**Background**

A farm-supply cooperative needs an electric crop-spraying quadcopter for rice and vegetable growers. Its village agents fly the craft for hire, carry it between plots on small pickups and mend it themselves. It replaces knapsack spraying, which is slow and exposes the worker to the chemicals.

**Goals**

- Carry 10 L (10 kg) of liquid and spray it at up to 3.5 bar.
- Weigh 14.9 kg with battery and empty tank, so that a full craft stays under the 25 kg legal class.
- Give 132 N of peak thrust at each rotor for gusts and climbing.
- Hover for at least 8 minutes with a full tank. Draw no more than 3,000 W on average over a spraying flight.
- Pack down for transport without tools, by one person.
- Let an agent replace a damaged arm with hand tools.
- Cost no more than 3,500 US dollars to make, with one battery.

**Constraints**

- Volume: 150 a year.
- Ready to fly, no more than 2.0 m square over the propellers. Packed, no more than 1.05 by 1.25 m and 0.7 m high.
- Spray tips at least 130 mm above the ground when it stands on stubble.
- It takes the agents' present battery packs: 44.4 V, 16 Ah, 163 by 224 by 90 mm, 4.2 kg. They are changed between flights.
- The filler takes the S60 x 6 caps of common chemical canisters and is filled from a jug.
- It works outdoors at 5 to 40 °C in sun, dew, dust and drifting pesticide. Electronics must stay dry.
- The maker is a light-engineering works with a few fitters. It can't cut carbon laminate, and it pays for costly tools only where a piece repeats within the product.

The designer's answer:

**Lift sets the size**

I start from the brief's 24.9 kg full, but my parts add up to 16.4 kg with the battery, plus about 0.6 kg of leads and hoses. I therefore size everything at 27.0 kg. That is 265 N, or 66 N a rotor, and the 132 N peak is twice this.

Hover power decides the propeller. With four 30 inch rotors each disc is 0.456 m², the air goes down at √(66 / (2 × 1.225 × 0.456)) = 7.7 m/s, and the ideal power is 265 × 7.7 = 2.0 kW. With losses I expect 76 A at 44.4 V, or 3.4 kW. Power goes with weight to the 1.5, so it falls to about 1.7 kW with an empty tank and averages near 2.5 kW, besides 0.12 kW for the pumps. Rotors of 22 inch would need 30/22 times as much, 3.4 kW on average, and miss the limit. 

The motors stand on a 1,000 mm square, which leaves 238 mm between neighbouring tips and makes 1,762 mm over the propellers.

At 3,900 rpm I estimate 132 N and 4.6 N m a rotor. A 110 rpm/V motor then needs 35.5 V and loses 2.7 V, and the pack still gives about 40 V. Hover takes about 2.3 N m of the rated 2.8. The stator and magnet ring are bought, and we make the base, shaft and bell. Two 6901 bearings carry the shaft. A 67 N spring lifts it the same way as the thrust does, so the upper bearing always stays loaded, with about 194 N at peak. Each blade pulls 0.074 kg × 408² × 0.16 m = 2 kN at its pivot, so an M5 bolt through a bush holds it between hub and top plate. The blades fold back along the arm.

**Arms that pack down**

Folding the arms downward looks simplest, but the spray hangers reach 321 mm below the arm and would swing in among tank and pumps. I fold them sideways instead, all the same way round: two along the sides by 115°, two across nose and tail by 135°. All four arms have the same length, and apart from the propeller blades only the hinge tongue comes in two versions. Packed, the craft measures about 920 by 1,100 mm over the nozzles.

The arm is bought carbon tube, 30 x 28. Peak thrust bends it with 132 N × 477 mm = 63 N m at the frame, and 63 N m / 639 mm³ gives 99 MPa. Such tube usually bears over 300 MPa, which its maker must confirm. An aluminium tube of that size would add nearly 50 g an arm, and mass is what I'm short of.

The fold is a fork and a tongue, milled in 7075 and clamped on the tubes. A sprung plunger, 48 mm from the hinge pin, drops into the tongue as the arm swings open. A thumb screw then pulls its 15° taper home. With 280 N, and friction counted as another 15°, the joint is shut with 280 / tan 30° × 0.048 = 23 N m. Fingers are enough for both. Disc springs brake the hinge to about 6 N m, since a folded arm pulls with up to 4.4 N m when the craft is tilted.

**Pods and frame**

Each pod has a die-cast top, which carries the motor and takes the speed controller's heat. The bottom and the motor guard are moulded in glass-filled nylon. All three occur four times in a craft, so they are allowed proper tools. Four screws clamp the pod on the tube.

Carbon plates would be the light choice for the frame, but the works can't cut them. I use two 1.2 mm sheets of 7075, laser cut and 38 mm apart, with milled arm blocks and webs between them and folded rails along the sides. The canopy and belly are 1 mm ASA, vacuum formed. At 150 a year the cost aim rules out injection moulds of that size. A lip seal closes their seam, membrane grommets the lead openings and foam boots the leg holes, and the keel has a drain.

**Ten litres that empty in flight**

The battery must slide out quickly, so it lies at the front, under the frame and between the legs. It drops behind two 5 mm hooks and one strap holds it. The tank lies under and behind it, with a hump behind the battery that puts liquid where it balances the pack. I estimate the centre of mass 19 mm ahead of the rotors' centre when full and 48 mm when empty. A front rotor lifts most with a full tank, 27 × 9.81 × 0.519 / 2 = 69 N of its 132 N.

The tank is rotomoulded HDPE with a 2.5 mm wall, as its tool is cheap. It sits in two sheet-metal bands under the braces, so no weld bears the liquid's weight. The filler slants up to a mouth behind the tail.

Two bought diaphragm pumps, rated 5 L/min open and 3.5 bar, feed four flat-fan tips each. The tips hang in pairs under the rotors, whose downwash carries the spray. A boom would be one more thing to fold. Legs and skids are carbon tube, and foam feet soften the landing.

**Leads and hoses**

The battery leads run to an anti-spark plug on the right front leg, which isolates everything, and on to a distribution board between the plates. Peak current is 4 × 54 = 216 A, under the pack's 240 A and its 250 A fuse. A shorted motor branch could burn behind that fuse, so each branch has its own on the board, of 80 A for a peak of 54 A. A blown one costs a rotor, but a shorted branch has lost its rotor anyway. These fuses are soldered, and a blown one is replaced with the board. Each arm's leads run inside the tube in a 12 mm conduit that passes the fold's 24 mm bore. The XT60 plug, 17.5 mm across corners, passes the 22 mm bush at the tube's root, so an arm comes off with its plugs on. The 8 mm spray hoses are tied under the arms.

**Building and mending**

Motors, arms, landing gear and the cradle of tank, tray and pumps are built separately. The stubs are bonded into their blocks in a jig and screwed between the plates. Then the belly, legs, cradle, arms, board and avionics go on, and last the canopy, propellers and battery. The avionics plate lifts off to free the board.

**Check against the brief**

- 10 L: met, below the filler's lip. 3.5 bar: the pumps are rated for it; whether they hold it with all eight tips open is to be tested. Each pump must then give 4 × 0.8 × √(3.5 / 3) = 3.5 L/min; if its curve shows less, it takes a larger pump or smaller tips.
- 14.9 kg: missed. It is 16.4 kg, or 17.0 kg with leads and hoses. Under the 25 kg limit it may take just under 8 L; a full tank needs approval in the heavier class. This is the price of aluminium plates and fittings. I see no cheap way to shed 17.0 − 14.9 = 2.1 kg, so I ask the cooperative before release: does it want the heavier class, or a tank made smaller so that it can't be filled past the limit? Until it answers, the model has the 10 L tank.
- 132 N a rotor: calculated, with only 40 − 38.2 = 1.8 V to spare; to be tested on a nearly empty pack. If it falls short, the motor needs more rpm/V.
- 8 minutes: 80% of 710 Wh / 3.4 kW gives 10; to be tested. 3,000 W average: about 2.6 kW estimated with the pumps running, to be tested.
- 2.0 m open: met, 1.76 m. Packed size: met, 0.92 by 1.10 m and 0.60 m high.
- Tips above ground: met, 155 mm, or 149 mm with the foam pressed flat.
- Packing by one person without tools: met. Screws, knobs and blades work by hand, and an arm swings with 6 N m / 0.3 m = 20 N.
- Arm replaced with hand tools: met from the fold outward: two screws hold it, and its plugs lie under the canopy. The short stub is bonded into its block and changes with it, which means taking off cradle, legs and belly and opening the frame.
- Battery and S60 x 6 cap: met. The tray is 167.6 mm wide inside for the 163 mm pack, and the neck has the cap's thread. Jug: met, by a 45 mm bore that opens behind the tail.
- Weather and chemicals: the body is sealed as described, and the speed controllers in the unsealed pods are potted; to be tested. 5 to 40 °C: not shown; how hot motors, controllers and the closed body get in the sun has to be worked out.
- 3,500 dollars: not costed; all parts and work must be priced before release. Shared arm pieces, formed shells and the rotomoulded tank serve it.
- Maker's limits: met. No carbon laminate is cut, and the costly moulds and the die make pieces used four times. At 600 castings a year the die pays back slowly.

Two more weak spots remain. A motor fuse that blows without a short drops a sound craft, so before release the fuses must be tested to carry every flight load and to blow before the lead overheats. The nylon pod clamps are under constant load, at an estimated 16 MPa, so they need a long test in heat and damp.

design.py (build123d, millimetres) builds the pieces and their assembly, and ends with product, the parts list, where each made piece names the folder of its shop programs. Its other words: bodies: what moves as one, the first standing still; joins: how the copies of a body hold; joints: a tree, each at 0 in the pose drawn; stops: copies that meet at the end of a range; springs: their two ends; cables: drawn only; order: each copy with the way it comes from, and how far; show: about six seconds of the product at work; carries: the load of its use; yearly: how many are made in a year; spec: the ratings, loads, sizes and flows of such a product; drives: what moves each axis; tools: tool points with their payload; balances: it walks, flies, swims or balances. Part 1 of 4:

FILE: design.py
"""Ten litre crop-spraying quadcopter with folding arms. The nose points to -y."""

import functools
import math
from bisect import bisect
from itertools import accumulate

from build123d import *


# Layout. Pieces of an arm are sized from its rotor axis: x outward, z up from the tube's axis.
ARM_Z, MOTOR_XY, FRONT_SWEEP, REAR_SWEEP = 476, 500, 30, 40
CLEARANCE = {3: 3.4, 4: 4.5, 5: 5.5, 6: 6.6}
PITCH = {3: 0.5, 4: 0.7, 5: 0.8, 6: 1, 8: 1.25}
WASHERS = {3: (7, 3.2, 0.5), 4: (9, 4.3, 0.8), 8: (16, 8.4, 1.6)}  # ISO 7089: outside, bore, thickness
MOULD_DRAFT, CAST_DRAFT = 1, 2

# Canopy and belly. Rows: y; half widths of head and hull; heights of crown, deck and wing ridge; depths of jaw and keel
SKIN = [
    (-400, 8, 4, 10, 4, 0, 9, 4), (-396, 19, 8, 21, 6, 0, 16, 6), (-386, 33, 14, 33, 10, 0, 24, 8), (-370, 47, 22, 44, 14, 0, 30, 10),
    (-335, 66, 36, 57, 20, 0, 36, 14), (-300, 80, 56, 67, 32, 0, 42, 20), (-284, 84, 84, 71, 52, 0, 44, 34), (-272, 86, 112, 75, 63, 0, 46, 43),
    (-254, 88, 133, 80, 66, 0, 46, 47), (-215, 88, 154, 94, 62, 0, 46, 52), (-150, 86, 166, 113, 53, 0, 46, 56), (-80, 84, 168, 120, 47, 9, 46, 58),
    (-10, 80, 169, 112, 43, 20, 46, 60), (70, 72, 169, 96, 41, 28, 44, 59), (140, 62, 168, 84, 39, 28, 42, 55), (195, 52, 161, 70, 38, 15, 40, 48),
    (228, 45, 140, 57, 36, 3, 35, 39), (246, 41, 108, 48, 31, 0, 31, 32), (260, 36, 68, 40, 23, 0, 26, 22), (272, 29, 36, 30, 14, 0, 20, 12),
    (283, 18, 14, 19, 7, 0, 14, 6), (288, 8, 4, 10, 4, 0, 9, 4)]  # tail
WING_X, WING_WIDTHS = 108, (36, 19)  # the wing ridge, and its inner and its steeper outer flank
SHELL, SEAM, SKIRT, SKIN_DRAFT = 1, 0.4, 2, 0.07
CONE_TIP, CONE_R, CONE_LENGTH, CONE_ANGLE = -410, 18, 96, 15
COLLAR_X, COLLAR_WIDTH, INSERT = -432, 12, (4, 5)  # the collar inside each arm cone, and diameter and length of its M3 inserts
SHELL_HOLE, DRAIN_D, DRAIN_Y = 4.5, 5, -10  # the screw holes leave room for trimming and heat
SEAL_T, SEAL_LAND, SEAL_LIP, SEAL_SQUEEZE = 1.6, 7, 5, 0.3
LEG_HOLE, BOOT, BOOT_AT = 34, (36.5, 24.5, 20), 33  # foam sleeve round a leg's socket: outside, bore, length; its place on the socket
LEAD_SLOT_AT, LEAD_SLOT, LEAD_SLOT_DEPTH, LEAD_SLOT_TILT = (106, -52), (72, 26), 55.4, (1.9, 6.8)
RIGHT_LEADS = {"plus": (104, -76, 7), "minus": (104, -64, 7), "pump": (112, -52, 4.5), "command": (108, -42, 2), "lamp": (104, -28, 3.5)}  # x, y and diameter where they leave the belly
LEFT_LEADS = {"meter": (-102, -78, 2.5), "level": (-102, -72, 2.5), "pump": (-112, -52, 4.5), "command": (-108, -42, 2)}

# Centre frame
PLATE_T, PLATE_Z = 1.2, 19
PLATE_OUTLINE = [(20, -272), (76, -286), (112, -236), (149, -196), (154, 175), (119, 217), (100, 214), (70, 200)]
PLATE_CORNER, WINDOW_CORNER, BLOCK_WINDOW = 8, 10, 34
LOWER_BAYS, UPPER_BAYS = [[(50, -180), (95, -160), (95, -120)], [(105, 34), (105, 105), (40, 160)]], [[(78, -118), (78, 20), (102, 44), (102, 100), (40, 156)]]  # right halves
LOWER_WINDOWS, UPPER_WINDOWS = [(104, -52, 36, 92), (-104, -52, 36, 92), (0, -40, 110, 88)], [(62, -160, 60, 32), (-62, -160, 60, 32)]  # x, y, width, length
BLOCK_X, BLOCK_LENGTH, BLOCK_WIDTH, BLOCK_END, BLOCK_WALL, BLOCK_CORNER, BLOCK_BOLT_Y, BLOCK_THREAD, BLOCK_PIN = -508, 62, 44, 8, 1.6, 5.5, 18, 8, (4, 6)
BLOCK_ENDS = ((BLOCK_END - BLOCK_LENGTH) / 2, (BLOCK_LENGTH - BLOCK_END) / 2)
WEBS, WEB_HOLE = [(111, -212, 57), (-111, -212, 123), (0, 182, 0)], 30  # x, y, heading
RAIL_T, RAIL_XS, RAIL_YS, RAIL_SCREW_YS = 1, (-9, 8), (-186, 146), (-108, -40, 28, 137)  # x from the line of the leg bolts
RAIL_HOLE, RAIL_HOLE_YS = 22, range(-141, 90, 45)
CLINCH_HOLE, PIN_PRESS = 5.4, 0.03
HATCH_SIZE, HATCH_SCREW, HATCH_FLANGE = (194, 74), (88, 30), (150, 9)
BOARD_Y, BOARD_SIZE, BOARD_HOLES, BOARD_T, BOARD_LIFT = -40, (124, 130), (112, 118), 1.6, 6
STANDOFF_D = 4.2
MOTOR_PLUG, MOTOR_PINS, SMALL_PLUG, SMALL_PINS, PIN_INSET = (16, 30, 8.5), (7.2, 2.7), (10, 22, 5.5), (5, 1.9), 2.5  # XT60PW and XT30PW: size; pitch and hole
MOTOR_SOCKET_X, SMALL_SOCKET_YS, INLET_HOLE = 34, (-12, 12), 5.6
BOARD_INLET, BOARD_HEADER = [(30, -24), (30, 2)], (-30, -32)  # plus and minus pads; socket for the flight controller
MOTOR_FUSE, MOTOR_FUSE_AT = (9, 14, 5), (14, 34)  # one beside each motor plug
AVIONICS = {"controller": (0, BOARD_Y), "power": (-52, BOARD_Y), "radio": (52, BOARD_Y), "compass": (0, -160)}
COMPASS_POST, COMPASS_EAR_T, COMPASS_EARS, SPACER_D = 50, 3, [(0, -32), (0, 32)], 10  # two posts keep the compass pointing at the nose

# Arms and folds
TUBE_D, TUBE_WALL, BOND, CLAMP_PLAY = 30, 1, 0.2, 0.04  # ground carbon tube 30 x 28
TUBE_ROOT, TUBE_END = -542, -48
CONDUIT_D, ROOT_BUSH, ROOT_HOLE = 12, (4.5, 3), 22  # the leads' conduit; spigot, flange and hole of the bush that it slides in, which passes the XT60 plug
FOLD_X, SIDE_FOLD, END_FOLD = -320, 115, 135  # two arms fold along the sides, two across nose and tail
FOLD_ANGLES = (SIDE_FOLD, END_FOLD, SIDE_FOLD, END_FOLD)
FOLD_HALF, FOLD_D, FOLD_HEIGHT, FOLD_SEAT, FOLD_BORE, BELL_MOUTH = 48, 35, 34, 12, 24, 2
PINCH_X, PINCH_Z, PINCH_LENGTH, PINCH_WIDTH, PINCH_BOTTOM, SLIT, SLIT_END = 40, -22.6, 16, 15, -27, 3, 20
FOLD_KEY_X, KEY_RIB_Y, KEY_RIB = 36, 20, 7
FOLD_FACE, FOLD_BACK, EAR_Y, EAR_R, EAR_PLAY = -6, -17, 24, 8, 0.6
NOSE_WIDTH, NOSE_END, TONGUE_T, TONGUE_FLOOR, TONGUE_BACK, SLOT_CORNER, LUG_FILLET, HEEL = 30.6, 3, 16, -12, 16, 2.6, 5.5, 4
# The hinge's brake holds a folded arm, whose weight turns it with 4.4 N m at most. The nut is drawn up until the arm swings with 6 N m: 1.8 kN on two dry faces
FOLD_PIN_D, PIN_NECK_D, PIN_FLANGE_T, PIN_END, PIN_THREAD, PIN_BORE, RUNNING = 8, 12, 2, -30.5, 10, 4, 0.03
FRICTION_WASHER, EAR_STEP_X, EAR_TOP = (15, 8.2, 1), -6.5, 14.5  # the step on the upper ear keeps the pin from turning
EAR_FACE = TONGUE_T / 2 + FRICTION_WASHER[2]
DISC, DISC_FREE, DISC_NEST, DISC_SQUEEZE = (15, 8.2, 0.8), 1.2, 2, 0.6  # two nests, back to back
DISC_STACK = 2 * (DISC_FREE + (DISC_NEST - 1) * DISC[2]) - DISC_SQUEEZE
DISC_Z = -FOLD_HEIGHT / 2 - WASHERS[8][2] - DISC_STACK / 2
LATCH_TOP, LATCH_PLAY, LATCH_NOSE, LATCH_Y, LATCH_CORNER, RAMP_TOP, RAMP = -7, 0.3, -20, 22, 5, -6.8, 30
BUTTON_D, LAND_D, TAPER_FLANK, TAPER_TOP, BUTTON_END, BUTTON_TIP, BUTTON_TRAVEL, WEAR = 10, 8, 15, -6.2, -13.7, 0.3, 7.2, 0.6
EYE_OFFSET, EYE_D, EYE_FLOOR = 0.15, 8.9, -14.5  # the eye lies outboard of the button, whose taper so bears on one side only
DRAW_HEAD, DRAW_COLLAR, DRAW_WAIST, DRAW_LENGTH, DRAW_THREAD = (16, 3.5), (8, 0.5), 2.8, 12, 5  # captive knurled screw M4
BUTTON_MOUTH, BUTTON_THREAD = EYE_FLOOR + DRAW_THREAD + 0.3, 6  # the button's thread begins where the screw has left that of the floor
LOCK_GUIDE, LOCK_CEILING, STEP_D, STALK_D, KNOB_THREAD = 8, 15, 7.2, 6, 7
BUTTON_TOP, KNOB_WASHER = FOLD_HEIGHT / 2 + WEAR, (9, 3.2, 0.8)
SPRING_D, SPRING_WIRE, SPRING_SEAT, SPRING_POCKET, SPRING_FREE = 9.2, 0.8, 0.5, 9.8, 21
TIES = [(-398, 34), (-168, 20)]  # place along the arm, drop of the hose
HOSE_D, SUCTION_D = 8, 12

# Motor pod
POD_R, POD_WALL, POD_FLOOR, POD_FLOOR_R, POD_FLAT = 44, 2.2, -34, 40, 2
DECK_Z, DECK_T, DECK_HOLE, PILOT_HEIGHT = 19, 3, 18, 1.5
SLEEVE_END, SLEEVE_R, PASSAGE_R, CLAMP_GAP = -112, 18, 13, 0.6
HOOP_R, HOOP_WIDTH, HOOP_XS = 19, 5, (-90, -81, -72)  # ribs round the pod's sleeve
POD_EAR_Y = 20.5
POD_EARS = [(x, y) for x in (-100, -62) for y in (-POD_EAR_Y, POD_EAR_Y)]
EAR_BOSS_D, EAR_ABOVE, EAR_BELOW = 9, 12, 9
EAR_ROOT, EAR_FILLET = 15, 0.6  # the nylon ears flare into the sleeve
EAR_CORE_D, EAR_CORE_DEPTH, EAR_CORE_X, EAR_CORE_Y = 2, 5, 3.8, 17.3  # each is cored on both sides of its screw
POST_R, POST_ANGLE = 31.5, 35
POD_POSTS = [(POST_R * math.cos(math.radians(a)), POST_R * math.sin(math.radians(a))) for a in (-POST_ANGLE, POST_ANGLE)]
POD_RIBS, RIB_HEIGHT, POD_GATE, GATE_STUB = (-42, -28, -14, 14, 28, 42), 3, (14, 1.5), 2
KEY_X, KEY_D = HOOP_XS[1], 4  # stud that keys the pod to its tube
PHASE_HOLE_X, PHASE_HOLE_D = -33, 10
ESC_SIZE, ESC_Z, ESC_EAR_Y, ESC_EAR_T, HEAT_PAD, HEAT_PAD_Y = (36, 44, 16), 10, 28, 3, (32, 3.4), 20.3
LAMP_Z, LAMP_SPIGOT = -26, 7
GUARD_ARC, GUARD_POST_ANGLE, GUARD_T, GUARD_FOOT, GUARD_FOOT_R, GUARD_R, GUARD_RAIL = 68, 62, 4.5, 3, (25, 48), 61, (37, 45)

# Motor, size 8120
BEARING_D, SHAFT_D, BEARING_W = 24, 12, 6  # 6901, sealed, with C3 clearance for its tight fits
BASE_FLANGE_D, BASE_FLANGE_T, BASE_D, BASE_LIP, LIP_BORE, MOTOR_PCD = 48, 6, 30, 1.5, 21, 39
STATOR_D, STATOR_H, SLOTS, MAGNETS = 81, 20, 36, 42
STATOR_PIN, STATOR_PIN_HOLE, STATOR_PIN_Y = (3, 10), 2.98, 19
STATOR_Z = DECK_Z + BASE_FLANGE_T
# The wave spring lies under the floating lower bearing and lifts the shaft with 67 N, as the thrust does: the upper bearing carries 62 N at rest and 194 N at peak, and is never unloaded.
BEARING_FLOAT, PRELOAD_SEAT, PRELOAD_SPRING = 0.5, (24.4, 1), (18.5, 23.7, 0.3)  # its room each way; the spring's recess in the deck; the spring's bore, outside and thickness
LOWER_BEARING_Z, UPPER_BEARING_Z = DECK_Z + BEARING_FLOAT, STATOR_Z + STATOR_H - BASE_LIP - BEARING_W
LOWER_SEAT, UPPER_SEAT, JOURNAL = BEARING_D + 0.01, BEARING_D - 0.01, SHAFT_D + 0.01  # H7, M7, m5
MOTOR_D, YOKE_BORE, YOKE_Z, BELL_Z, BELL_TOP, BELL_UNDER, BELL_WEB = 92, 88, 20.5, 50, 53, 46, 50.5
BELL_BOSS_D, BELL_BOSS_TOP, BELL_NOSE_D, BELL_RIM_BORE = 32, 56, 15.5, 84
BELL_VENTS, VENT_R, VENT_D = 8, 29.5, 16
SHAFT_HEAD_D, SHAFT_HEAD, SHAFT_PRESS, SHAFT_THREAD = 16, 2, 0.04, 11
SHAFT_END = LOWER_BEARING_Z + 0.4  # short of the lower bearing's face, so that the end screw clamps the inner rings

# Propeller, 30 x 11 inch. Blade rows: distance from the pivot, leading edge, trailing edge, thickness, pitch angle, rise
HUB_PCD, HUB_SCREW_ANGLE, PIVOT_X, HUB_WIDTH, HUB_T, HUB_BLOCK, HUB_PLATE_T = 24, 53, 25, 30, 3.5, 22, 2.5
ROOT_D, ROOT_T, BUSH_D, BUSH_PLAY, WASHER_D, WASHER_T, WAVE_GAP, WAVE_T = 27, 10, 10, 0.2, 24, 0.8, 0.7, 0.25
HUB_GAP = ROOT_T + 2 * WASHER_T + WAVE_GAP
HUB_TOP = BELL_BOSS_TOP + HUB_T + HUB_GAP
BLADE_Z = HUB_TOP - WASHER_T - ROOT_T / 2
BLADE = [(6, 10, -10, 8.5, 0, 0), (20, 11, -12, 8.5, 2, 0), (36, 15, -19, 7.2, 10, 0), (58, 21, -35, 5.8, 19, -0.5), (88, 24, -44, 5.1, 21, -1), (130, 24, -42, 4.9, 17, -0.5),
         (185, 22, -36, 4.3, 13, 1), (245, 18, -29, 3.6, 10, 3), (300, 13, -23, 2.8, 8, 5), (335, 8, -19, 2.2, 7, 6), (349, 3, -17, 1.8, 7, 4.5), (356, -3, -16, 1.4, 7, 1)]
BLADE_EDGE, CAMBER = 0.6, 0.04  # section
BLADE_FOLD, BLADE_STOW = 90, 80
ROTOR_POSES, ROTOR_HANDS = (68, 103, 77, 100), (-1, 1, -1, 1)

# Nozzle hanger
HANGER_X, HANGER_FLANGE_D, HANGER_FLANGE_T, HANGER_D, HANGER_LENGTH, HANGER_PCD = -10, 42, 4, 23, 40, 35
HANGER_PILOT_D, HANGER_PILOT, HANGER_DEPTH = 18, 2, 35
STEM_D, STEM_WALL = 16, 1  # carbon tube 16 x 14
STEM_COLLAR, HANGER_WAY = (25, STEM_D + BOND, 4), 14
FORK_Z, FORK_HEADING, FORK_WALL = -213, 45, 2.5
FORK_HUB_D, FORK_HUB_H, FORK_SEAT, FORK_BOLT_Z = 22, 50, 10, 35
NOZZLE_Y, FORK_DROP, FORK_END_H, FORK_WIDTH, FORK_DEPTH, FORK_POCKET = 95, 24, 21, 17, 21, 15.5
STEM_TOP, STEM_BOTTOM = POD_FLOOR - HANGER_LENGTH + HANGER_DEPTH, FORK_Z + FORK_SEAT
FORK_CUFF, FORK_CUFF_END = 1.2, 36  # the arms are stouter at their roots
NOZZLE_KEY, KEY_PLAY, NOZZLE_RING = (12.4, 10.4), 0.2, (6, 1.8)  # the body's neck and its flats, which aim the fan; O-ring on its stub
TEE_LUG, TEE_RISE = 11, 14

# Landing gear
SKID_X, SKID_D, SKID_WALL, SKID_LENGTH, GEAR_Y = 282, 16, 1, 610, -40  # skids and legs are carbon tube
FOAM_D, FOAM_LENGTH, FOAM_END, FOAM_GRIP = 34, 160, 8, 0.5
SKID_Z = FOAM_D / 2
LEG_D, LEG_WALL, LEG_SPLAY, LEG_PITCH, LEG_HEEL = 22, 1, 18.5, 270, 12
SPIGOT_D, SPIGOT_LENGTH, SPIGOT_BORE, LEG_PLUG = LEG_D - 2 * LEG_WALL - 0.3, 22, 16, (13, 18)  # inside the leg
LEG_YS = (GEAR_Y - LEG_PITCH / 2, GEAR_Y + LEG_PITCH / 2)
SOCKET_D, SOCKET_LENGTH, SOCKET_DEPTH, SOCKET_BOLT, SOCKET_THREAD = 26, 54, 38, 10, 11.5
FRAME_UNDER = ARM_Z - PLATE_Z - PLATE_T
LEG_REACH = (FRAME_UNDER - SKID_Z) / math.cos(math.radians(LEG_SPLAY))
LEG_LENGTH = LEG_REACH - SOCKET_LENGTH + SOCKET_DEPTH
BRACE, BRACE_WALL, BRACE_TOP, BRACE_OVER = 20, 1, 313, 10
SLEEVE = (8, 5.3, BRACE - BRACE_WALL)  # keeps the bolts from crushing the brace
BRACE_Z = BRACE_TOP - BRACE / 2
BRACE_YS = (LEG_YS[0] + (LEG_D + BRACE) / 2, LEG_YS[1] - (LEG_D + BRACE) / 2)


def leg_x(z):
    return SKID_X - (z - SKID_Z) * math.tan(math.radians(LEG_SPLAY))


# Tank, its shape
TANK_HALF, TANK_YS, TANK_KNEE, TANK_FLOOR, TANK_R, TANK_WALL = 130, (-190, 220), 246, 166, 22, 2.5
HUMP_Y, HUMP_TOP, HUMP_FILLET = 88, 375, 10  # the hump balances the battery, and meets the rear brace if the tank slips forward
SUMP_Y, SUMP_HALF, BEAD_YS, BEAD_R, BEAD_DEPTH = -85, (70, 54), (-90, 0), 30, 6
NUT_D, NUT_LENGTH, NUT_FLANGE = 13, 12, (24, 2)
BAND_WIDTH, BAND_T, BAND_FOOT, BAND_FLOORS, BAND_SEAT = 24, 1.2, 22, (TANK_FLOOR, 196), 36  # the two bands that the tank sits in, the height of its floor over each, and the length of the rear one's level seat
LARGE_WASHER = (15, 5.3, 1.2)  # ISO 7093
BAND_BOLT_X = TANK_HALF + 2 * BAND_T + LARGE_WASHER[0] / 2 + 0.1
TANK_PAD, TANK_PAD_X, TANK_GAP = (20, 20, 16), 98, 12  # foam that keeps the tank down in its bands, and the gap that it is squeezed into
BRACE_UNDER = BRACE_TOP - BRACE
TANK_TOP = BRACE_UNDER - TANK_GAP
SUMP_NUTS = [(x, SUMP_Y + y) for x in (-45, 45) for y in (-30, 30)]
FILLER_D, FILLER_AT, FILLER_TILT, FILLER_LENGTH, FILLER_EDGE, FILLER_ROOT = 74, (0, 180, 274), 45, 135, 4, 4  # its mouth lies behind the tail
NECK_D, NECK_BORE, NECK_SPIGOT, NECK_LENGTH, NECK_PITCH = 60, 45, 50, 23, 6  # S60 x 6 canister neck
SPOUT_D, SPOUT_BORE, SPOUT_SPIGOT, SPOUT_LENGTH, SPOUT_PITCH = 32, 21, 25, 18, 1.5
CAP_THREAD = 15

# Battery, tray, lamp and pumps
BATTERY, BATTERY_Y = (163, 224, 90), -121  # 12S 16 Ah pack
SHEET_T, PAD_T, PAD_WIDTH, PAD_X, PAD_YS, HOOK = 1.5, 4, 24, 38, (-254, -20), 5  # runners with a ramp and a hook
TAPE_T = 0.8  # foam tape under each runner, which lets the nylon grow against the tray
HOOK_Y = BATTERY_Y - BATTERY[1] / 2 - 0.5
BEND_R = SHEET_T
TRAY_T, TRAY_HALF, TRAY_YS, TRAY_SIDE, TRAY_STOP, TRAY_BOLT_X = 1.2, 85, (-245, 84), 20, (50, 20), 62
TRAY_WINDOWS = [(0, -190, 48, 70), (0, -86, 48, 112), (52, 24, 40, 76), (-52, 24, 40, 76), (0, 52, 40, 46)]
BATTERY_Z = BRACE_TOP + TRAY_T + TAPE_T + PAD_T
STRAP_Y, STRAP_WIDTH, STRAP_T = -179, 25, 1.5
BRACKET_HALF, BRACKET_Y, BRACKET_DROP, BRACKET_TOP, BRACKET_FOOT, BRACKET_SCREW = 100, -246, 34, 22, 30, (60, -233)
LAMP_SIZE, LAMP_Y, LAMP_SCREW_X = (180, 42, 24), -264, 50
PUMP_PLATE_T, PUMP_WING, PUMP_FLANGE, PUMP_TONGUE = SHEET_T, (148, 39), 11, 34  # half sizes of the wings, height of their flanges
PUMP_PLATE_Z = TANK_FLOOR - NUT_LENGTH - PUMP_PLATE_T
PUMP_X, PUMP_DROP, PUMP_LENGTH, PUMP_PORT_X, PUMP_PORT_Y = 48, 28, 123, 18, 38
PUMP_FEET = [(x, y) for x in (40, 90) for y in (-28, 28)]
METER_Y, METER_SIZE, METER_SCREW_X, METER_PORT, METER_THREAD = -178, (52, 40, 26), 18, 10, 10
PLUG_Z, PLUG_SIZE, PLUG_TIE_Z = 340, (13, 24, 56), 14


UP = (Align.CENTER, Align.CENTER, Align.MIN)
DOWN = (Align.CENTER, Align.CENTER, Align.MAX)
FLIP = Rot(180, 0, 0)


def slope(angle):
    return math.tan(math.radians(angle))


def polar(radius, angle):
    return radius * math.cos(math.radians(angle)), radius * math.sin(math.radians(angle))


def tangent(radius, x, y):
    """Where a line from (x, y) touches a circle round the origin, counter-clockwise of that point."""
    return polar(radius, math.degrees(math.atan2(y, x) + math.acos(radius / math.hypot(x, y))))


def aim(at, way):
    """A place whose z points along way."""
    return Location(Plane(origin=at, z_dir=way))


def profile(points, plane=Plane.XZ):
    with BuildSketch(plane) as sketch:
        Polygon(*points, align=None)
    return sketch.sketch


def tapped(d, depth):
    """Half section of a blind tapped hole below z = 0, with its drilled run-out and point."""
    core, drilled = (d - PITCH[d]) / 2, depth + 2 * PITCH[d]
    return [(0, 0), (d / 2, 0), (d / 2, -depth), (core, -depth), (core, -drilled), (0, -drilled - 0.6 * core)]


def upright(place):
    """The xz plane of a place."""
    return Plane(place * Plane.XZ.location)


def z_axis(place):
    return Axis(place.position, Plane(place).z_dir)


# The arms in turn: right front, right rear, left rear, left front
ARM_ANGLES = (-FRONT_SWEEP, REAR_SWEEP, 180 - REAR_SWEEP, 180 + FRONT_SWEEP)
ARM_PLANS = [Pos(x * MOTOR_XY, y * MOTOR_XY) * Rot(0, 0, a) for (x, y), a in zip(((1, -1), (1, 1), (-1, 1), (-1, -1)), ARM_ANGLES)]
BLOCK_PLANS = [arm * Pos(BLOCK_X) for arm in ARM_PLANS]
BLOCK_HOLES, WEB_HOLES = ([(x, y) for x in xs for y in (-BLOCK_BOLT_Y, BLOCK_BOLT_Y)] for xs in (BLOCK_ENDS, [0]))
WEB_PLANS = [Pos(x, y) * Rot(0, 0, heading - 90) for x, y, heading in WEBS]
FRAME_BOLTS = [*(block * Pos(at) for block in BLOCK_PLANS for at in BLOCK_HOLES), *(web * Pos(at) for web in WEB_PLANS for at in WEB_HOLES)]
RAIL_X = leg_x(FRAME_UNDER)
LEG_TOPS, RAIL_SCREWS = ([(side * RAIL_X, y) for side in (1, -1) for y in ys] for ys in (LEG_YS, RAIL_SCREW_YS))
FEET = [Pos(side * SKID_X, y, SKID_Z) * Rot(0, 0, turn) * Rot(0, -LEG_SPLAY, 0) for side, turn in ((1, 0), (-1, 180)) for y in LEG_YS]
SOCKETS = [foot * Pos(0, 0, LEG_REACH - SOCKET_LENGTH) for foot in FEET]
COMPASS_FEET = [Pos(AVIONICS["compass"]) * Pos(at) for at in COMPASS_EARS]
HATCH_SCREWS = [(x * HATCH_SCREW[0], BOARD_Y + y * HATCH_SCREW[1]) for x in (-1, 1) for y in (-1, 1)]
BOARD_POSTS = [(x * BOARD_HOLES[0] / 2, y * BOARD_HOLES[1] / 2) for x in (-1, 1) for y in (-1, 1)]
MOTOR_PLUG_PLANS = [Pos(x * MOTOR_SOCKET_X, y * (BOARD_SIZE[1] / 2 - 4)) * Rot(0, 0, 90 - 90 * y) for x, y in ((1, -1), (1, 1), (-1, 1), (-1, -1))]
SMALL_PLUG_PLANS = [Pos(x * (BOARD_SIZE[0] / 2 - 3), y) * Rot(0, 0, -90 * x) for x in (1, -1) for y in SMALL_SOCKET_YS]
MOTOR_HOLES = [polar(MOTOR_PCD / 2, 45 + 90 * k) for k in range(4)]
HANGER_HOLES = [polar(HANGER_PCD / 2, 45 + 90 * k) for k in range(4)]
HUB_HOLES = [polar(HUB_PCD / 2, a) for a in (HUB_SCREW_ANGLE, 180 - HUB_SCREW_ANGLE, 180 + HUB_SCREW_ANGLE, -HUB_SCREW_ANGLE)]


# ---------------------------------------------------------------- canopy and belly

def even(rows, count):
    """Rows at even steps, on curves that pass through the given ones and never overshoot them."""
    steps = [math.hypot(b[0] - a[0], max(abs(v - u) for u, v in zip(a[1:], b[1:]))) ** 0.6 for a, b in zip(rows, rows[1:])]
    rates = [[(v - u) / h for u, v in zip(a, b)] for a, b, h in zip(rows, rows[1:], steps)]
    slopes = [rates[0], *([2 * p * q / (p + q) if p * q > 0 else 0 for p, q in zip(a, b)] for a, b in zip(rates, rates[1:])), rates[-1]]
    out = []
    for i in range(count):
        s, k = i * sum(steps) / (count - 1), 0
        while k < len(steps) - 1 and s > steps[k]:
            s, k = s - steps[k], k + 1
        t, h = s / steps[k], steps[k]
        out.append([(1 + 2 * t) * (1 - t) ** 2 * a + t * (1 - t) ** 2 * h * p + t * t * (3 - 2 * t) * b + t * t * (t - 1) * h * q
                    for a, b, p, q in zip(rows[k], rows[k + 1], slopes[k], slopes[k + 1])])
    return out


def skin_section(y, head, hull, crown, deck, wing, fullness, count=32):
    """Points across the body from rim to rim: the head's oval blended into the square hull, with a wing ridge on each side."""
    def reach(t, half, high, n):
        return ((abs(math.cos(t)) / half) ** n + (abs(math.sin(t)) / high) ** n) ** (-1 / n)

    fine = []
    for k in range(401):
        t = k * math.pi / 400
        r = (reach(t, head, crown + SKIRT, fullness) ** 14 + reach(t, hull, deck + SKIRT, 4) ** 14) ** (1 / 14)
        x, z = r * math.cos(t), r * math.sin(t)
        z += wing * math.exp(-((abs(x) - WING_X) / WING_WIDTHS[abs(x) > WING_X]) ** 2)
        fine.append(Vector(x * (1 - SKIN_DRAFT * z / max(head, hull)), y, z - SKIRT))
    run = [0, *accumulate((b - a).length for a, b in zip(fine, fine[1:]))]
    spots = [(bisect(run, s := run[-1] * k / count) - 1, s) for k in range(1, count)]
    return [fine[0], *(fine[i] + (fine[i + 1] - fine[i]) * ((s - run[i]) / (run[i + 1] - run[i])) for i, s in spots), fine[-1]]


def cone_r(x, wall=0):
    return CONE_R + (CONE_TIP - x) * slope(CONE_ANGLE) - wall / math.cos(math.radians(CONE_ANGLE))


@functools.cache
def skin(upper, wall):
    """The upper or lower body with its four arm cones, crown upward; with a wall, the room inside it."""
    net = [skin_section(y, head, hull, *((crown, deck, wing, 2.2) if upper else (jaw, keel, 0, 1.6)))
           for y, head, hull, crown, deck, wing, jaw, keel in even(SKIN, 54)]
    sections = []
    for i, row in enumerate(net):
        before, after, points = net[max(i - 1, 0)], net[min(i + 1, len(net) - 1)], []
        for j, p in enumerate(row):
            inward = (row[min(j + 1, len(row) - 1)] - row[max(j - 1, 0)]).cross(after[j] - before[j]).normalized() * wall
            points.append(p + Vector(inward.X, inward.Y if 0 < i < len(net) - 1 else -math.copysign(wall, p.Y), inward.Z if 0 < j < len(row) - 1 else -wall / 3))
        sections.append(Wire([Edge.make_spline(points, parameters=list(range(len(points)))), Edge.make_line(points[-1], points[0])]))
    tip, root = CONE_TIP + 2 * wall, CONE_TIP - CONE_LENGTH + wall
    cone = Solid.make_cone(cone_r(tip, wall), cone_r(root, wall), tip - root, Plane((tip, 0, 0), x_dir=(0, 0, -1), z_dir=(-1, 0, 0)))
    return Solid.make_loft(sections).fuse(*(arm * cone for arm in ARM_PLANS))


def on_cone(wall, side=1):
    """Where a shell screw meets the arm cone, square to it."""
    nx, nz = polar(1, 90 - CONE_ANGLE)
    inner = Vector(COLLAR_X, 0, side * cone_r(COLLAR_X, SHELL))
    return aim(inner + Vector(nx, 0, side * nz) * wall, (nx, 0, side * nz))


def make_canopy():
    with BuildPart() as canopy:
        add(skin(True, 0))
        split(bisect_by=Plane.XY.offset(SEAM / 2))
        add(skin(True, SHELL), mode=Mode.SUBTRACT)
        with Locations(*(arm * on_cone(0) for arm in ARM_PLANS)):
            Cylinder(SHELL_HOLE / 2, 4 * SHELL, mode=Mode.SUBTRACT)
    return canopy.part


BELLY = Pos(0, 0, ARM_Z) * Rot(0, 180, 0)
LEG_WAYS = [BELLY.inverse() * socket * Pos(0, 0, BOOT_AT) * FLIP for socket in SOCKETS]


def lead_slots():
    with BuildSketch() as slots:
        with Locations(*((side * LEAD_SLOT_AT[0], LEAD_SLOT_AT[1]) for side in (1, -1))):
            SlotOverall(*LEAD_SLOT, rotation=90)
    return slots.sketch


def make_belly():
    """Lies keel upward, as it is formed. Seals, boots and grommets close it; condensation drains at the keel."""
    with BuildPart() as belly:
        add(skin(False, 0))
        split(bisect_by=Plane.XY.offset(SEAM / 2))
        add(skin(False, SHELL), mode=Mode.SUBTRACT)
        with Locations(*(arm * on_cone(0) for arm in ARM_PLANS)):
            Cylinder(SHELL_HOLE / 2, 4 * SHELL, mode=Mode.SUBTRACT)
        extrude(lead_slots(), amount=ARM_Z, mode=Mode.SUBTRACT)
        with Locations(*LEG_WAYS):
            Cylinder(LEG_HOLE / 2, BOOT[2], mode=Mode.SUBTRACT)
        with Locations((0, DRAIN_Y, 0)):
            Cylinder(DRAIN_D / 2, ARM_Z, align=UP, mode=Mode.SUBTRACT)
    return belly.part


def rim_band(wall):
    """What lies along the belly's rim from collar to collar, between this depth under its skin and the inside of the seal."""
    with BuildPart() as band:
        add(skin(False, wall))
        split(bisect_by=Plane.XY.offset(SEAM / 2))
        split(bisect_by=Plane.XY.offset(SEAL_LAND), keep=Keep.BOTTOM)
        add(skin(False, SHELL + SEAL_T), mode=Mode.SUBTRACT)
        with Locations(*(arm * Pos(COLLAR_X - COLLAR_WIDTH / 2) for arm in ARM_PLANS)):
            Box(2 * CONE_R, 3 * CONE_R, 2 * CONE_R, align=(Align.MIN, Align.CENTER, Align.CENTER), mode=Mode.SUBTRACT)
    return band.part


def make_seals():
    """Four lengths of strip, stuck inside the belly's rim. The canopy squeezes their thicker lips, which also keep the rims in line."""
    lips = rim_band(SHELL - SEAL_SQUEEZE).faces().filter_by(Plane.XY).group_by(Axis.Z)[0]
    with BuildPart() as strips:
        add(rim_band(SHELL))
        extrude(lips, amount=SEAL_LIP, dir=(0, 0, -1))
    nose, *sides, tail = strips.solids().sort_by(Axis.Y)
    return nose, *ShapeList(sides).sort_by(Axis.X), tail


COLLAR_ENDS = (-COLLAR_WIDTH / 2, COLLAR_WIDTH / 2)
COLLAR_OUTSIDE = [(cone_r(COLLAR_X + z, SHELL), z) for z in COLLAR_ENDS[::-1]]
COLLAR_BORE = [(TUBE_D / 2 + 0.5, COLLAR_ENDS[1]), ((TUBE_D + BOND) / 2, COLLAR_ENDS[1] - 0.45), ((TUBE_D + BOND) / 2, COLLAR_ENDS[0])]
COLLAR_PLACE = Pos(COLLAR_X) * Rot(0, 90, 0)
COLLAR_HOLES = [COLLAR_PLACE.inverse() * on_cone(0, side) for side in (1, -1)]


def make_root_collar():
    """Bonded with the arm block in one jig, whose pins enter its inserts."""
    with BuildPart() as collar:
        revolve(profile(COLLAR_OUTSIDE + COLLAR_BORE[::-1]), Axis.Z)
        with Locations(*COLLAR_HOLES):
            Cylinder(INSERT[0] / 2, 20, mode=Mode.SUBTRACT)
    return collar.part


# ---------------------------------------------------------------- centre frame

def both_halves(half):
    return [*half, *((-x, y) for x, y in half[::-1])]


def frame_plate(bays, windows, holes):
    with BuildPart() as plate:
        with BuildSketch() as flat:
            Polygon(*both_halves(PLATE_OUTLINE), align=None)
            for half in bays:
                Polygon(*both_halves(half), align=None, mode=Mode.SUBTRACT)
            fillet(flat.vertices(), PLATE_CORNER)
            for place, width, length in [*(((x, y), width, length) for x, y, width, length in windows), *((block, BLOCK_WINDOW, BLOCK_WINDOW) for block in BLOCK_PLANS)]:
                with Locations(place):
                    RectangleRounded(width, length, WINDOW_CORNER, mode=Mode.SUBTRACT)
            for d, places in [(CLEARANCE[4], RAIL_SCREWS), (CLEARANCE[6], LEG_TOPS), *holes]:
                with Locations(*places):
                    Circle(d / 2, mode=Mode.SUBTRACT)
        extrude(amount=PLATE_T)
    return plate.part


def make_lower_plate():
    return frame_plate(LOWER_BAYS, LOWER_WINDOWS, [(CLEARANCE[4], FRAME_BOLTS), (STANDOFF_D, [(x, BOARD_Y + y) for x, y in BOARD_POSTS])])


def make_upper_plate():
    """The distribution board comes out through its bay."""
    return frame_plate(UPPER_BAYS, UPPER_WINDOWS, [(CLEARANCE[4], [*FRAME_BOLTS, *COMPASS_FEET]), (CLINCH_HOLE, HATCH_SCREWS)])


def bent(points, plane, thickness=SHEET_T):
    """The section of a strip whose middle line runs through the points, bent to a radius of its thickness."""
    with BuildSketch(plane) as section:
        with BuildLine():
            FilletPolyline(*points, radius=1.5 * thickness)
        trace(line_width=thickness)
    return section.sketch


def avionics_deck():
    with BuildSketch() as deck:
        with Locations((0, BOARD_Y)):
            RectangleRounded(*HATCH_SIZE, PLATE_CORNER)
        with Locations(*HATCH_SCREWS):
            Circle(CLEARANCE[4] / 2, mode=Mode.SUBTRACT)
    return deck.sketch


def make_avionics_plate():
    """Its flanges, which reach down into the bay, keep its first mode far above the rotors' speed."""
    (length, depth), mid, side = HATCH_FLANGE, PLATE_T / 2, HATCH_SIZE[1] / 2 + 1.5 * PLATE_T
    with BuildPart() as plate:
        extrude(avionics_deck(), amount=PLATE_T)
        extrude(bent([(BOARD_Y - side, -depth), (BOARD_Y - side, mid), (BOARD_Y + side, mid), (BOARD_Y + side, -depth)], Plane.YZ, PLATE_T), amount=length / 2, both=True)
    return plate.part


RAIL_HOLES = [*((CLINCH_HOLE, y) for y in RAIL_SCREW_YS), *((CLEARANCE[6], y) for y in LEG_YS)]


def make_side_rail():
    """A channel, open toward +x, that closes the side of the frame and keeps its plates from buckling."""
    web, flange = RAIL_XS[0] + RAIL_T / 2, PLATE_Z - RAIL_T / 2
    with BuildPart() as rail:
        extrude(bent([(RAIL_XS[1], flange), (web, flange), (web, -flange), (RAIL_XS[1], -flange)], Plane.XZ.offset(-RAIL_YS[1]), RAIL_T), amount=RAIL_YS[1] - RAIL_YS[0], dir=(0, -1, 0))
        for d, y in RAIL_HOLES:
            with Locations((0, y, 0)):
                Cylinder(d / 2, 2 * PLATE_Z, mode=Mode.SUBTRACT)
        with Locations(*(aim((web, y, 0), (1, 0, 0)) for y in RAIL_HOLE_YS)):
            Cylinder(RAIL_HOLE / 2, RAIL_T, mode=Mode.SUBTRACT)
    return rail.part


def plate_taps(holes):
    """Where the screws of the upper and the lower plate enter a block or web."""
    return [Pos(at) * turn * Pos(0, 0, PLATE_Z) for at in holes for turn in (Pos(), FLIP)]


def make_frame_web():
    with BuildPart() as web:
        with BuildSketch(Plane.YZ):
            Rectangle(BLOCK_WIDTH, 2 * PLATE_Z)
            Circle(WEB_HOLE / 2, mode=Mode.SUBTRACT)
        extrude(amount=BLOCK_END / 2, both=True)
        for place in plate_taps(WEB_HOLES):
            revolve(profile(tapped(4, BLOCK_THREAD), upright(place)), z_axis(place), mode=Mode.SUBTRACT)
    return web.part


def block_window():
    with BuildSketch() as window:
        RectangleRounded(BLOCK_LENGTH - 2 * BLOCK_END, BLOCK_WIDTH - 2 * BLOCK_WALL, BLOCK_CORNER)
    return window.sketch


def make_arm_block():
    """The tube bears in both ends; the side walls turn its moment into push and pull in the plates."""
    r, end = (TUBE_D + BOND) / 2, BLOCK_LENGTH / 2
    with BuildPart() as block:
        Box(BLOCK_LENGTH, BLOCK_WIDTH, 2 * PLATE_Z)
        extrude(block_window(), amount=PLATE_Z, both=True, mode=Mode.SUBTRACT)
        revolve(profile([(-end, 0), (-end, r), (end - 0.5, r), (end, r + 0.5), (end, 0)], Plane.XY), Axis.X, mode=Mode.SUBTRACT)
        for place in plate_taps(BLOCK_HOLES):
            revolve(profile(tapped(4, BLOCK_THREAD), upright(place)), z_axis(place), mode=Mode.SUBTRACT)
        with Locations((BLOCK_ENDS[0], 0, 0)):
            Cylinder((BLOCK_PIN[0] - PIN_PRESS) / 2, PLATE_Z, align=UP, mode=Mode.SUBTRACT)
    return block.part


FRAME_SPACER = (SPACER_D, CLEARANCE[6], 2 * (PLATE_Z - RAIL_T))


def make_frame_spacer():
    return ring(*FRAME_SPACER)


def make_distribution_board():
    with BuildPart() as board:
        with BuildSketch():
            Rectangle(*BOARD_SIZE)
            with Locations(*BOARD_POSTS):
                Circle(3.2 / 2, mode=Mode.SUBTRACT)
            with Locations(*BOARD_INLET):
                Circle(INLET_HOLE / 2, mode=Mode.SUBTRACT)
            for plans, size, (pitch, d) in ((MOTOR_PLUG_PLANS, MOTOR_PLUG, MOTOR_PINS), (SMALL_PLUG_PLANS, SMALL_PLUG, SMALL_PINS)):
                with Locations(*(plan * Pos(x, PIN_INSET - size[1] / 2) for plan in plans for x in (-pitch / 2, pitch / 2))):
                    Circle(d / 2, mode=Mode.SUBTRACT)
        extrude(amount=BOARD_T)
    return board.part


# ---------------------------------------------------------------- arms and folds

def tube(d, wall, start, end, holes):
    """A tube along x with cross holes (x, diameter, way, through both walls or not)."""
    with BuildPart() as piece:
        with BuildSketch(Plane.YZ.offset(start)):
            Circle(d / 2)
            Circle(d / 2 - wall, mode=Mode.SUBTRACT)
        extrude(amount=end - start)
        for x, hole, way, through in holes:
            with Locations(aim((x, 0, 0), way)):
                Cylinder(hole / 2, 2 * d, align=Align.CENTER if through else UP, mode=Mode.SUBTRACT)
    return piece.part


INNER_TUBE = (TUBE_D, TUBE_WALL, TUBE_ROOT, FOLD_X - FOLD_SEAT + FOLD_FACE, [(FOLD_X - FOLD_KEY_X, CLEARANCE[3], (0, -1, 0), False), (BLOCK_X + BLOCK_ENDS[0], BLOCK_PIN[0] + 0.2, (0, 0, 1), False)])
OUTER_TUBE = (TUBE_D, TUBE_WALL, FOLD_X + FOLD_SEAT, TUBE_END, [(FOLD_X + FOLD_KEY_X, CLEARANCE[3], (0, -1, 0), False), (KEY_X, KEY_D + 0.5, (0, 0, 1), False)])
STEM = (STEM_D, STEM_WALL, 0, STEM_TOP - STEM_BOTTOM, [(FORK_BOLT_Z - FORK_SEAT, CLEARANCE[3], (0, 0, 1), True)])
SKID = (SKID_D, SKID_WALL, -SKID_LENGTH / 2, SKID_LENGTH / 2, [])
LEG_KNEE = (BRACE_Z - SKID_Z) / math.cos(math.radians(LEG_SPLAY))
LEG = (LEG_D, LEG_WALL, LEG_HEEL, LEG_LENGTH, [(LEG_KNEE, CLEARANCE[5], (0, 1, 0), True), (LEG_REACH - SOCKET_LENGTH + SOCKET_BOLT, CLEARANCE[4], (0, 1, 0), True)])


def make_inner_tube():
    return tube(*INNER_TUBE)


def make_outer_tube():
    return tube(*OUTER_TUBE)


def sleeve_section(x, corner=LUG_FILLET):
    """The fold's tube clamp, with a rib for its key screw and a lug for its pinch screw."""
    flank = tangent(FOLD_D / 2, -KEY_RIB_Y, -KEY_RIB / 2)
    with BuildSketch(Plane.YZ.offset(x)) as section:
        Circle(FOLD_D / 2)
        Rectangle(2 * FOLD_D, FOLD_HEIGHT, mode=Mode.INTERSECT)
        Polygon((flank[0], -flank[1]), (-KEY_RIB_Y, KEY_RIB / 2), (-KEY_RIB_Y, -KEY_RIB / 2), flank, align=None)
        Rectangle(PINCH_WIDTH, -PINCH_BOTTOM, align=(Align.CENTER, Align.MAX))
        fillet([v for v in section.vertices() if abs(abs(v.X) - PINCH_WIDTH / 2) < 0.01 and v.Y > PINCH_BOTTOM], corner)
    return section.sketch


def fold_sleeve(way, root):
    """The slit clamp from its mouth at way * FOLD_HALF to its root. The pinch screw grips the tube; the key screw stands in a hole in its wall."""
    with BuildPart() as sleeve:
        extrude(sleeve_section(root), amount=way * FOLD_HALF - root)
        with Locations((way * (FOLD_HALF - PINCH_LENGTH) / 2, 0, -FOLD_HEIGHT / 2)):
            Box(FOLD_HALF - PINCH_LENGTH, FOLD_D, FOLD_D, align=DOWN, mode=Mode.SUBTRACT)
        with BuildSketch():
            with Locations((way * FOLD_HALF, 0)):
                SlotOverall(2 * (FOLD_HALF - SLIT_END), SLIT)
        extrude(amount=PINCH_BOTTOM, mode=Mode.SUBTRACT)
        for x, z, side, d in ((PINCH_X, PINCH_Z, -1, CLEARANCE[4]), (PINCH_X, PINCH_Z, 1, 4), (FOLD_KEY_X, 0, -1, 3)):
            with Locations(aim((way * x, 0, z), (0, side, 0))):
                Cylinder(d / 2, FOLD_D, align=UP, mode=Mode.SUBTRACT)
    return sleeve.part


def socket_section(mouth, seat):
    """Half section of the tube's seat with its lead-in, and of the way for the conduit behind it, rounded where that bends."""
    r, bore, way = (TUBE_D + CLAMP_PLAY) / 2, FOLD_BORE / 2, math.copysign(1, seat - mouth)
    centre = (FOLD_FACE - way * BELL_MOUTH, bore + BELL_MOUTH)
    with BuildSketch() as section:
        Polygon((mouth, 0), (mouth, r + 0.5), (mouth + way / 2, r), (seat, r), (seat, bore), (centre[0], bore), centre, (FOLD_FACE, centre[1]), (FOLD_FACE, 0), align=None)
        with Locations(centre):
            Circle(BELL_MOUTH, mode=Mode.SUBTRACT)
    return section.sketch


def fork_outline():
    """The fork's head from above, with the ears round hinge and lock."""
    with BuildSketch() as outline:
        with Locations((FOLD_BACK, 0)):
            Rectangle(-FOLD_BACK, 2 * (EAR_Y + EAR_R), align=(Align.MIN, Align.CENTER))
        chamfer(outline.vertices().group_by(Axis.X)[0], 1)
        with Locations((0, EAR_Y), (0, -EAR_Y)):
            Circle(EAR_R)
    return outline.sketch


def make_fold_fork():
    with BuildPart() as fork:
        extrude(fork_outline(), amount=FOLD_HEIGHT / 2, both=True)
        add(fold_sleeve(-1, FOLD_BACK))
        with BuildSketch(Plane.YZ.offset(FOLD_FACE)):
            Rectangle(2 * (EAR_Y - EAR_R), 2 * FOLD_HEIGHT)
        extrude(amount=2 * EAR_R, mode=Mode.SUBTRACT)
        with BuildSketch(Plane.YZ.offset(TONGUE_FLOOR)):  # slot for the hinge lug
            with Locations((EAR_Y - EAR_R - SLOT_CORNER, EAR_PLAY / 2)):
                RectangleRounded(EAR_Y, 2 * EAR_FACE + EAR_PLAY, SLOT_CORNER, align=(Align.MIN, Align.CENTER))
        extrude(amount=3 * EAR_R, mode=Mode.SUBTRACT)
        with BuildSketch(Plane.XY.offset(EAR_TOP)):  # step for the pin's flange
            with Locations((EAR_STEP_X, EAR_Y - EAR_R - SLOT_CORNER)):
                RectangleRounded(EAR_Y, EAR_Y, SLOT_CORNER, align=Align.MIN)
        extrude(amount=EAR_R, mode=Mode.SUBTRACT)
        with BuildSketch(Plane.XY.offset(LATCH_TOP + LATCH_PLAY)):  # step under which the latch passes
            with Locations((FOLD_BACK - LATCH_CORNER, EAR_R - EAR_Y)):
                RectangleRounded(FOLD_HALF, EAR_Y, LATCH_CORNER, align=(Align.MIN, Align.MAX))
        extrude(amount=-FOLD_HEIGHT, mode=Mode.SUBTRACT)
        revolve(socket_section(-FOLD_HALF, FOLD_FACE - FOLD_SEAT), Axis.X, mode=Mode.SUBTRACT)
        with Locations((0, EAR_Y, 0)):
            Cylinder(PIN_NECK_D / 2, FOLD_HEIGHT, align=UP, mode=Mode.SUBTRACT)
        for y, d, top in ((EAR_Y, FOLD_PIN_D, 0), (-EAR_Y, STALK_D + 0.2, FOLD_HEIGHT / 2), (-EAR_Y, SPRING_POCKET, LOCK_CEILING), (-EAR_Y, BUTTON_D, LOCK_GUIDE)):
            with Locations((0, y, top)):
                Cylinder(d / 2, FOLD_HEIGHT, align=DOWN, mode=Mode.SUBTRACT)
    return fork.part


PIN_TOP, PIN_FLAT = FOLD_HEIGHT / 2, EAR_STEP_X + 0.1
PIN_R, PIN_NECK_R = (FOLD_PIN_D - RUNNING) / 2, (PIN_NECK_D - RUNNING) / 2
PIN_OUTSIDE = [(PIN_R - 0.8, PIN_END), (PIN_R, PIN_END + 0.8), (PIN_R, EAR_FACE), (PIN_NECK_R - 0.3, EAR_FACE), (PIN_NECK_R, EAR_FACE + 0.3), (PIN_NECK_R, PIN_TOP - PIN_FLANGE_T), (EAR_R, PIN_TOP - PIN_FLANGE_T)]


def make_fold_pin():
    """Its neck slides in the upper ear and clamps the lug on the lower one, so the brake's force doesn't depend on the width of the slot. The flange stands clear of the ear."""
    with BuildPart() as pin:
        revolve(profile([(PIN_BORE / 2, PIN_END), *PIN_OUTSIDE, (EAR_R, PIN_TOP), (PIN_BORE / 2, PIN_TOP)]), Axis.Z)
        split(bisect_by=Plane.YZ.offset(PIN_FLAT))
    return pin.part

def heel(angle):
    """The flank and heel of a hinge lug. The heel lies flat on the floor of the fork's slot when the arm is folded by this angle."""
    folded = [tangent(EAR_R, TONGUE_FLOOR, EAR_R - HEEL), (TONGUE_FLOOR, EAR_R - HEEL), (TONGUE_FLOOR, EAR_R)]
    return [tuple(Vector(0, EAR_Y) + Vector(at).rotate(Axis.Z, -angle))[:2] for at in folded]


def hinge_outline(angle):
    with BuildSketch() as outline:
        Polygon((FOLD_FACE, 0), (TONGUE_BACK, 0), (TONGUE_BACK, EAR_Y - 2), *heel(angle)[::-1], (FOLD_FACE, EAR_Y), align=None)
        with Locations((0, EAR_Y)):
            Circle(EAR_R)
        fillet([v for v in outline.vertices() if abs(v.X - FOLD_FACE) < 0.01 and v.Y > 1], LUG_FILLET)
    return outline.sketch


LATCH_BACK = [(TONGUE_BACK - EAR_R, -EAR_Y - EAR_R), (TONGUE_BACK, -EAR_Y)]


def latch_outline():
    side = -EAR_Y - EAR_R
    with BuildSketch() as outline:
        Polygon((FOLD_FACE, 0), (FOLD_FACE, -LATCH_Y), (LATCH_NOSE, -LATCH_Y), (LATCH_NOSE, side + 2), (LATCH_NOSE + 2, side), *LATCH_BACK, (TONGUE_BACK, 0), align=None)
        fillet([v for v in outline.vertices() if abs(v.X - FOLD_FACE) < 0.01 and v.Y < -1], LUG_FILLET)
    return outline.sketch


def nose_outline():
    """The tongue's middle from above: its nose passes between the fork's ears."""
    half = [(FOLD_FACE, NOSE_WIDTH / 2), (NOSE_END, NOSE_WIDTH / 2), (TONGUE_BACK, KEY_RIB_Y)]
    with BuildSketch() as outline:
        Polygon(*((x, -y) for x, y in half), *half[::-1], align=None)
    return outline.sketch


BUTTON_R = (BUTTON_D - RUNNING) / 2


def taper_r(z):
    return BUTTON_R + (z - TAPER_TOP) * slope(TAPER_FLANK)


EYE_R = taper_r(LATCH_TOP) + EYE_OFFSET
EYE_DEPTH = (EYE_R - EYE_D / 2) / slope(TAPER_FLANK)


def fold_tongue(angle):
    """As the arm swings open, the ramp on the latch lifts the button, which then drops into the eye. The draw screw is captive in the eye's tapped floor, which also drains it."""
    ramp = RAMP_TOP - LATCH_NOSE
    with BuildPart() as tongue:
        extrude(Pos(0, 0, LATCH_TOP) * latch_outline(), amount=FOLD_HEIGHT / 2 + LATCH_TOP, dir=(0, 0, -1))
        extrude(profile([(RAMP_TOP, LATCH_TOP), (LATCH_NOSE, LATCH_TOP), (LATCH_NOSE, LATCH_TOP - ramp * slope(RAMP))]), amount=FOLD_D, both=True, mode=Mode.SUBTRACT)
        extrude(nose_outline(), amount=FOLD_HEIGHT / 2, both=True)
        extrude(hinge_outline(angle), amount=TONGUE_T / 2, both=True)
        add(fold_sleeve(1, TONGUE_BACK))
        revolve(socket_section(FOLD_HALF, FOLD_SEAT), Axis.X, mode=Mode.SUBTRACT)
        with Locations((0, EAR_Y, TONGUE_T / 2)):
            Cylinder((FOLD_PIN_D + RUNNING) / 2, TONGUE_T, align=DOWN, mode=Mode.SUBTRACT)
        with Locations((EYE_OFFSET, -EAR_Y, LATCH_TOP)):
            Cone(EYE_D / 2, EYE_R, EYE_DEPTH, align=DOWN, mode=Mode.SUBTRACT)
            Cylinder(EYE_D / 2, LATCH_TOP - EYE_FLOOR, align=DOWN, mode=Mode.SUBTRACT)
        with Locations((0, -EAR_Y, EYE_FLOOR)):
            Cylinder(4 / 2, FOLD_HEIGHT, align=DOWN, mode=Mode.SUBTRACT)
    return tongue.part


def make_fold_tongue():
    return fold_tongue(SIDE_FOLD)


def make_end_tongue():
    return fold_tongue(END_FOLD)


BUTTON_STEP = LOCK_CEILING - BUTTON_TRAVEL
BUTTON_STALK = [(STALK_D / 2, BUTTON_TOP), (STALK_D / 2, BUTTON_STEP), (STEP_D / 2, BUTTON_STEP), (STEP_D / 2, SPRING_SEAT), (BUTTON_R, SPRING_SEAT)]
BUTTON_POINT = [(BUTTON_R, TAPER_TOP), (LAND_D / 2, TAPER_TOP - (BUTTON_R - LAND_D / 2) / slope(TAPER_FLANK)), (LAND_D / 2, BUTTON_END + BUTTON_TIP), (LAND_D / 2 - BUTTON_TIP, BUTTON_END)]


def make_lock_button():
    """A sprung plunger, pulled up by its knob to fold the arm. Its parallel land is the first lock, which no load pushes out; the draw screw is the second.
    Finger tight, at 280 N, the screw pulls the taper home, shuts the fold with 23 N m and holds the plunger down against the 210 N that full thrust gives."""
    with BuildPart() as button:
        revolve(profile([(0, BUTTON_TOP), *BUTTON_STALK, *BUTTON_POINT, (0, BUTTON_END)]), Axis.Z)
        revolve(profile(tapped(3, KNOB_THREAD), upright(Pos(0, 0, BUTTON_TOP))), Axis.Z, mode=Mode.SUBTRACT)
        with Locations((0, 0, BUTTON_END)):
            Cylinder(CLEARANCE[4] / 2, BUTTON_MOUTH - BUTTON_END, align=UP, mode=Mode.SUBTRACT)
        revolve(profile(tapped(4, BUTTON_THREAD), upright(Pos(0, 0, BUTTON_MOUTH) * FLIP)), Axis.Z, mode=Mode.SUBTRACT)
    return button.part


def ring(outside, bore, height):
    with BuildPart() as piece:
        Cylinder(outside / 2, height, align=UP)
        Cylinder(bore / 2, height, align=UP, mode=Mode.SUBTRACT)
    return piece.part


def make_lock_spring():
    return ring(SPRING_D, SPRING_D - 2 * SPRING_WIRE, LOCK_CEILING - SPRING_SEAT)


# ---------------------------------------------------------------- motor pod

def sleeve_outside():
    """Half section of the pod's tube sleeve, with its lip and hoops."""
    half = HOOP_WIDTH / 2
    hoops = [(x + along, r) for x in HOOP_XS for along, r in ((-half, SLEEVE_R), (1 - half, HOOP_R), (half - 1, HOOP_R), (half, SLEEVE_R))]
    return profile([(SLEEVE_END, 0), (SLEEVE_END, TUBE_D / 2 + 1), (SLEEVE_END + 1, HOOP_R), (SLEEVE_END + 3, HOOP_R), (SLEEVE_END + 4, SLEEVE_R), *hoops, (-POD_R + 10, SLEEVE_R), (-POD_R + 10, 0)], Plane.XY)


def pod_rib(angle, *sections):
    """A rib on the pod's wall, through sections of height, radius of the wall and width."""
    with BuildPart() as rib:
        for z, r, width in sections:
            with BuildSketch(Plane(Rot(0, 0, angle) * Pos(r - 1, 0, z))):
                Rectangle(RIB_HEIGHT + 1, width, align=(Align.MIN, Align.CENTER))
        loft()
    return rib.part


def sleeve_inside():
    """Half section of the tube's bed, its shoulder and the way for the leads."""
    bed = (TUBE_D - CLAMP_PLAY) / 2
    return profile([(SLEEVE_END, 0), (SLEEVE_END, bed), (TUBE_END, bed), (TUBE_END + 2, PASSAGE_R), (-POD_R + 12, PASSAGE_R), (-POD_R + 12, 0)], Plane.XY)


def boss(d, height, draft):
    """Half section of a boss that stands on z = 0 and narrows toward its end."""
    return [(0, 0), (d / 2 + abs(height) * slope(draft), 0), (d / 2, height), (0, height)]


def pod_top_room():
    """What the die's core forms in the pod top."""
    r, ceiling = POD_R - POD_WALL, DECK_Z - DECK_T
    with BuildPart() as room:
        revolve(profile([(0, 0), (r, 0), (r - ceiling * slope(CAST_DRAFT), ceiling), (0, ceiling)]), Axis.Z)
        fillet(room.edges().sort_by(Axis.Z)[-1], 1.5)
        revolve(sleeve_inside(), Axis.X, 180)
        for (x, y), d, end in [*((at, 7.5, 0) for at in POD_POSTS), *(((0, y), 6.5, ESC_Z) for y in (-ESC_EAR_Y, ESC_EAR_Y))]:
            place = Pos(x, y, ceiling)
            revolve(profile(boss(d, end - ceiling, CAST_DRAFT), upright(place)), z_axis(place), mode=Mode.SUBTRACT)
        with BuildSketch(Plane.XY.offset(ESC_Z)):  # pads that take the speed controller's heat into the casting
            with Locations((0, -HEAT_PAD_Y), (0, HEAT_PAD_Y)):
                SlotOverall(*HEAT_PAD)
        extrude(amount=ceiling - ESC_Z, taper=-CAST_DRAFT, mode=Mode.SUBTRACT)
        place = Pos(KEY_X, 0, TUBE_D / 2 + 0.5)
        revolve(profile(boss(KEY_D - 0.2, -2.5, CAST_DRAFT), upright(place)), z_axis(place), mode=Mode.SUBTRACT)
    return room.part


POST_THREAD = 12
POD_TOP_TAPS = [*((x, y, 0, 4, EAR_ABOVE) for x, y in POD_EARS), *((0, y, ESC_Z, 3, DECK_Z - ESC_Z) for y in (-ESC_EAR_Y, ESC_EAR_Y))]  # tapped through: x, y, z, thread, length


def pod_top_casting():
    """The pod top as it leaves the die."""
    pilot = BASE_FLANGE_D / 2 + 0.1
    with BuildPart() as top:
        revolve(profile([(0, 0), (POD_R, 0), (POD_R - DECK_Z * slope(CAST_DRAFT), DECK_Z), (0, DECK_Z)]), Axis.Z)
        fillet(top.edges().sort_by(Axis.Z)[-1], 2.5)
        revolve(profile([(pilot, DECK_Z), (pilot + 2.5, DECK_Z), (pilot + 2, DECK_Z + PILOT_HEIGHT), (pilot + 0.3, DECK_Z + PILOT_HEIGHT)]), Axis.Z)
        revolve(sleeve_outside(), Axis.X, 180)
        for angle in POD_RIBS:
            add(pod_rib(angle, (0, POD_R, 2.4), (DECK_Z - 4, POD_R - 0.8, 1.2)))
        with Locations((POD_R + GATE_STUB, 0, 0)):  # flat for the gate
            Box(2 * POD_WALL, *POD_GATE, align=(Align.MAX, Align.CENTER, Align.MIN))
        for x, y in POD_EARS:
            revolve(profile(boss(EAR_BOSS_D, EAR_ABOVE, CAST_DRAFT), upright(Pos(x, y))), z_axis(Pos(x, y)))
        add(pod_top_room(), mode=Mode.SUBTRACT)
        for d, depth, (x, y) in [(*PRELOAD_SEAT, (0, 0)), (DECK_HOLE, DECK_T, (0, 0)), (PHASE_HOLE_D, DECK_T, (PHASE_HOLE_X, 0)), *((CLEARANCE[4], DECK_T, at) for at in MOTOR_HOLES)]:
            with Locations((x, y, DECK_Z)):
                Cone(d / 2, d / 2 + depth * slope(3), depth, align=DOWN, mode=Mode.SUBTRACT)
    return top.part


def make_pod_top():
    with BuildPart() as top:
        add(pod_top_casting())
        for x, y, z, d, length in POD_TOP_TAPS:
            with Locations((x, y, z)):
                Cylinder(d / 2, length, align=UP, mode=Mode.SUBTRACT)
        for place in (Pos(at) * FLIP for at in POD_POSTS):
            revolve(profile(tapped(4, POST_THREAD), upright(place)), z_axis(place), mode=Mode.SUBTRACT)
    return top.part


POD_TAPER = math.degrees(math.atan2(POD_R - POD_FLOOR_R, -POD_FLOOR))
POD_FACET = Pos(-POD_R + POD_FLAT) * Rot(0, -90 - POD_TAPER, 0)  # the flat for the status lamp; z points outward
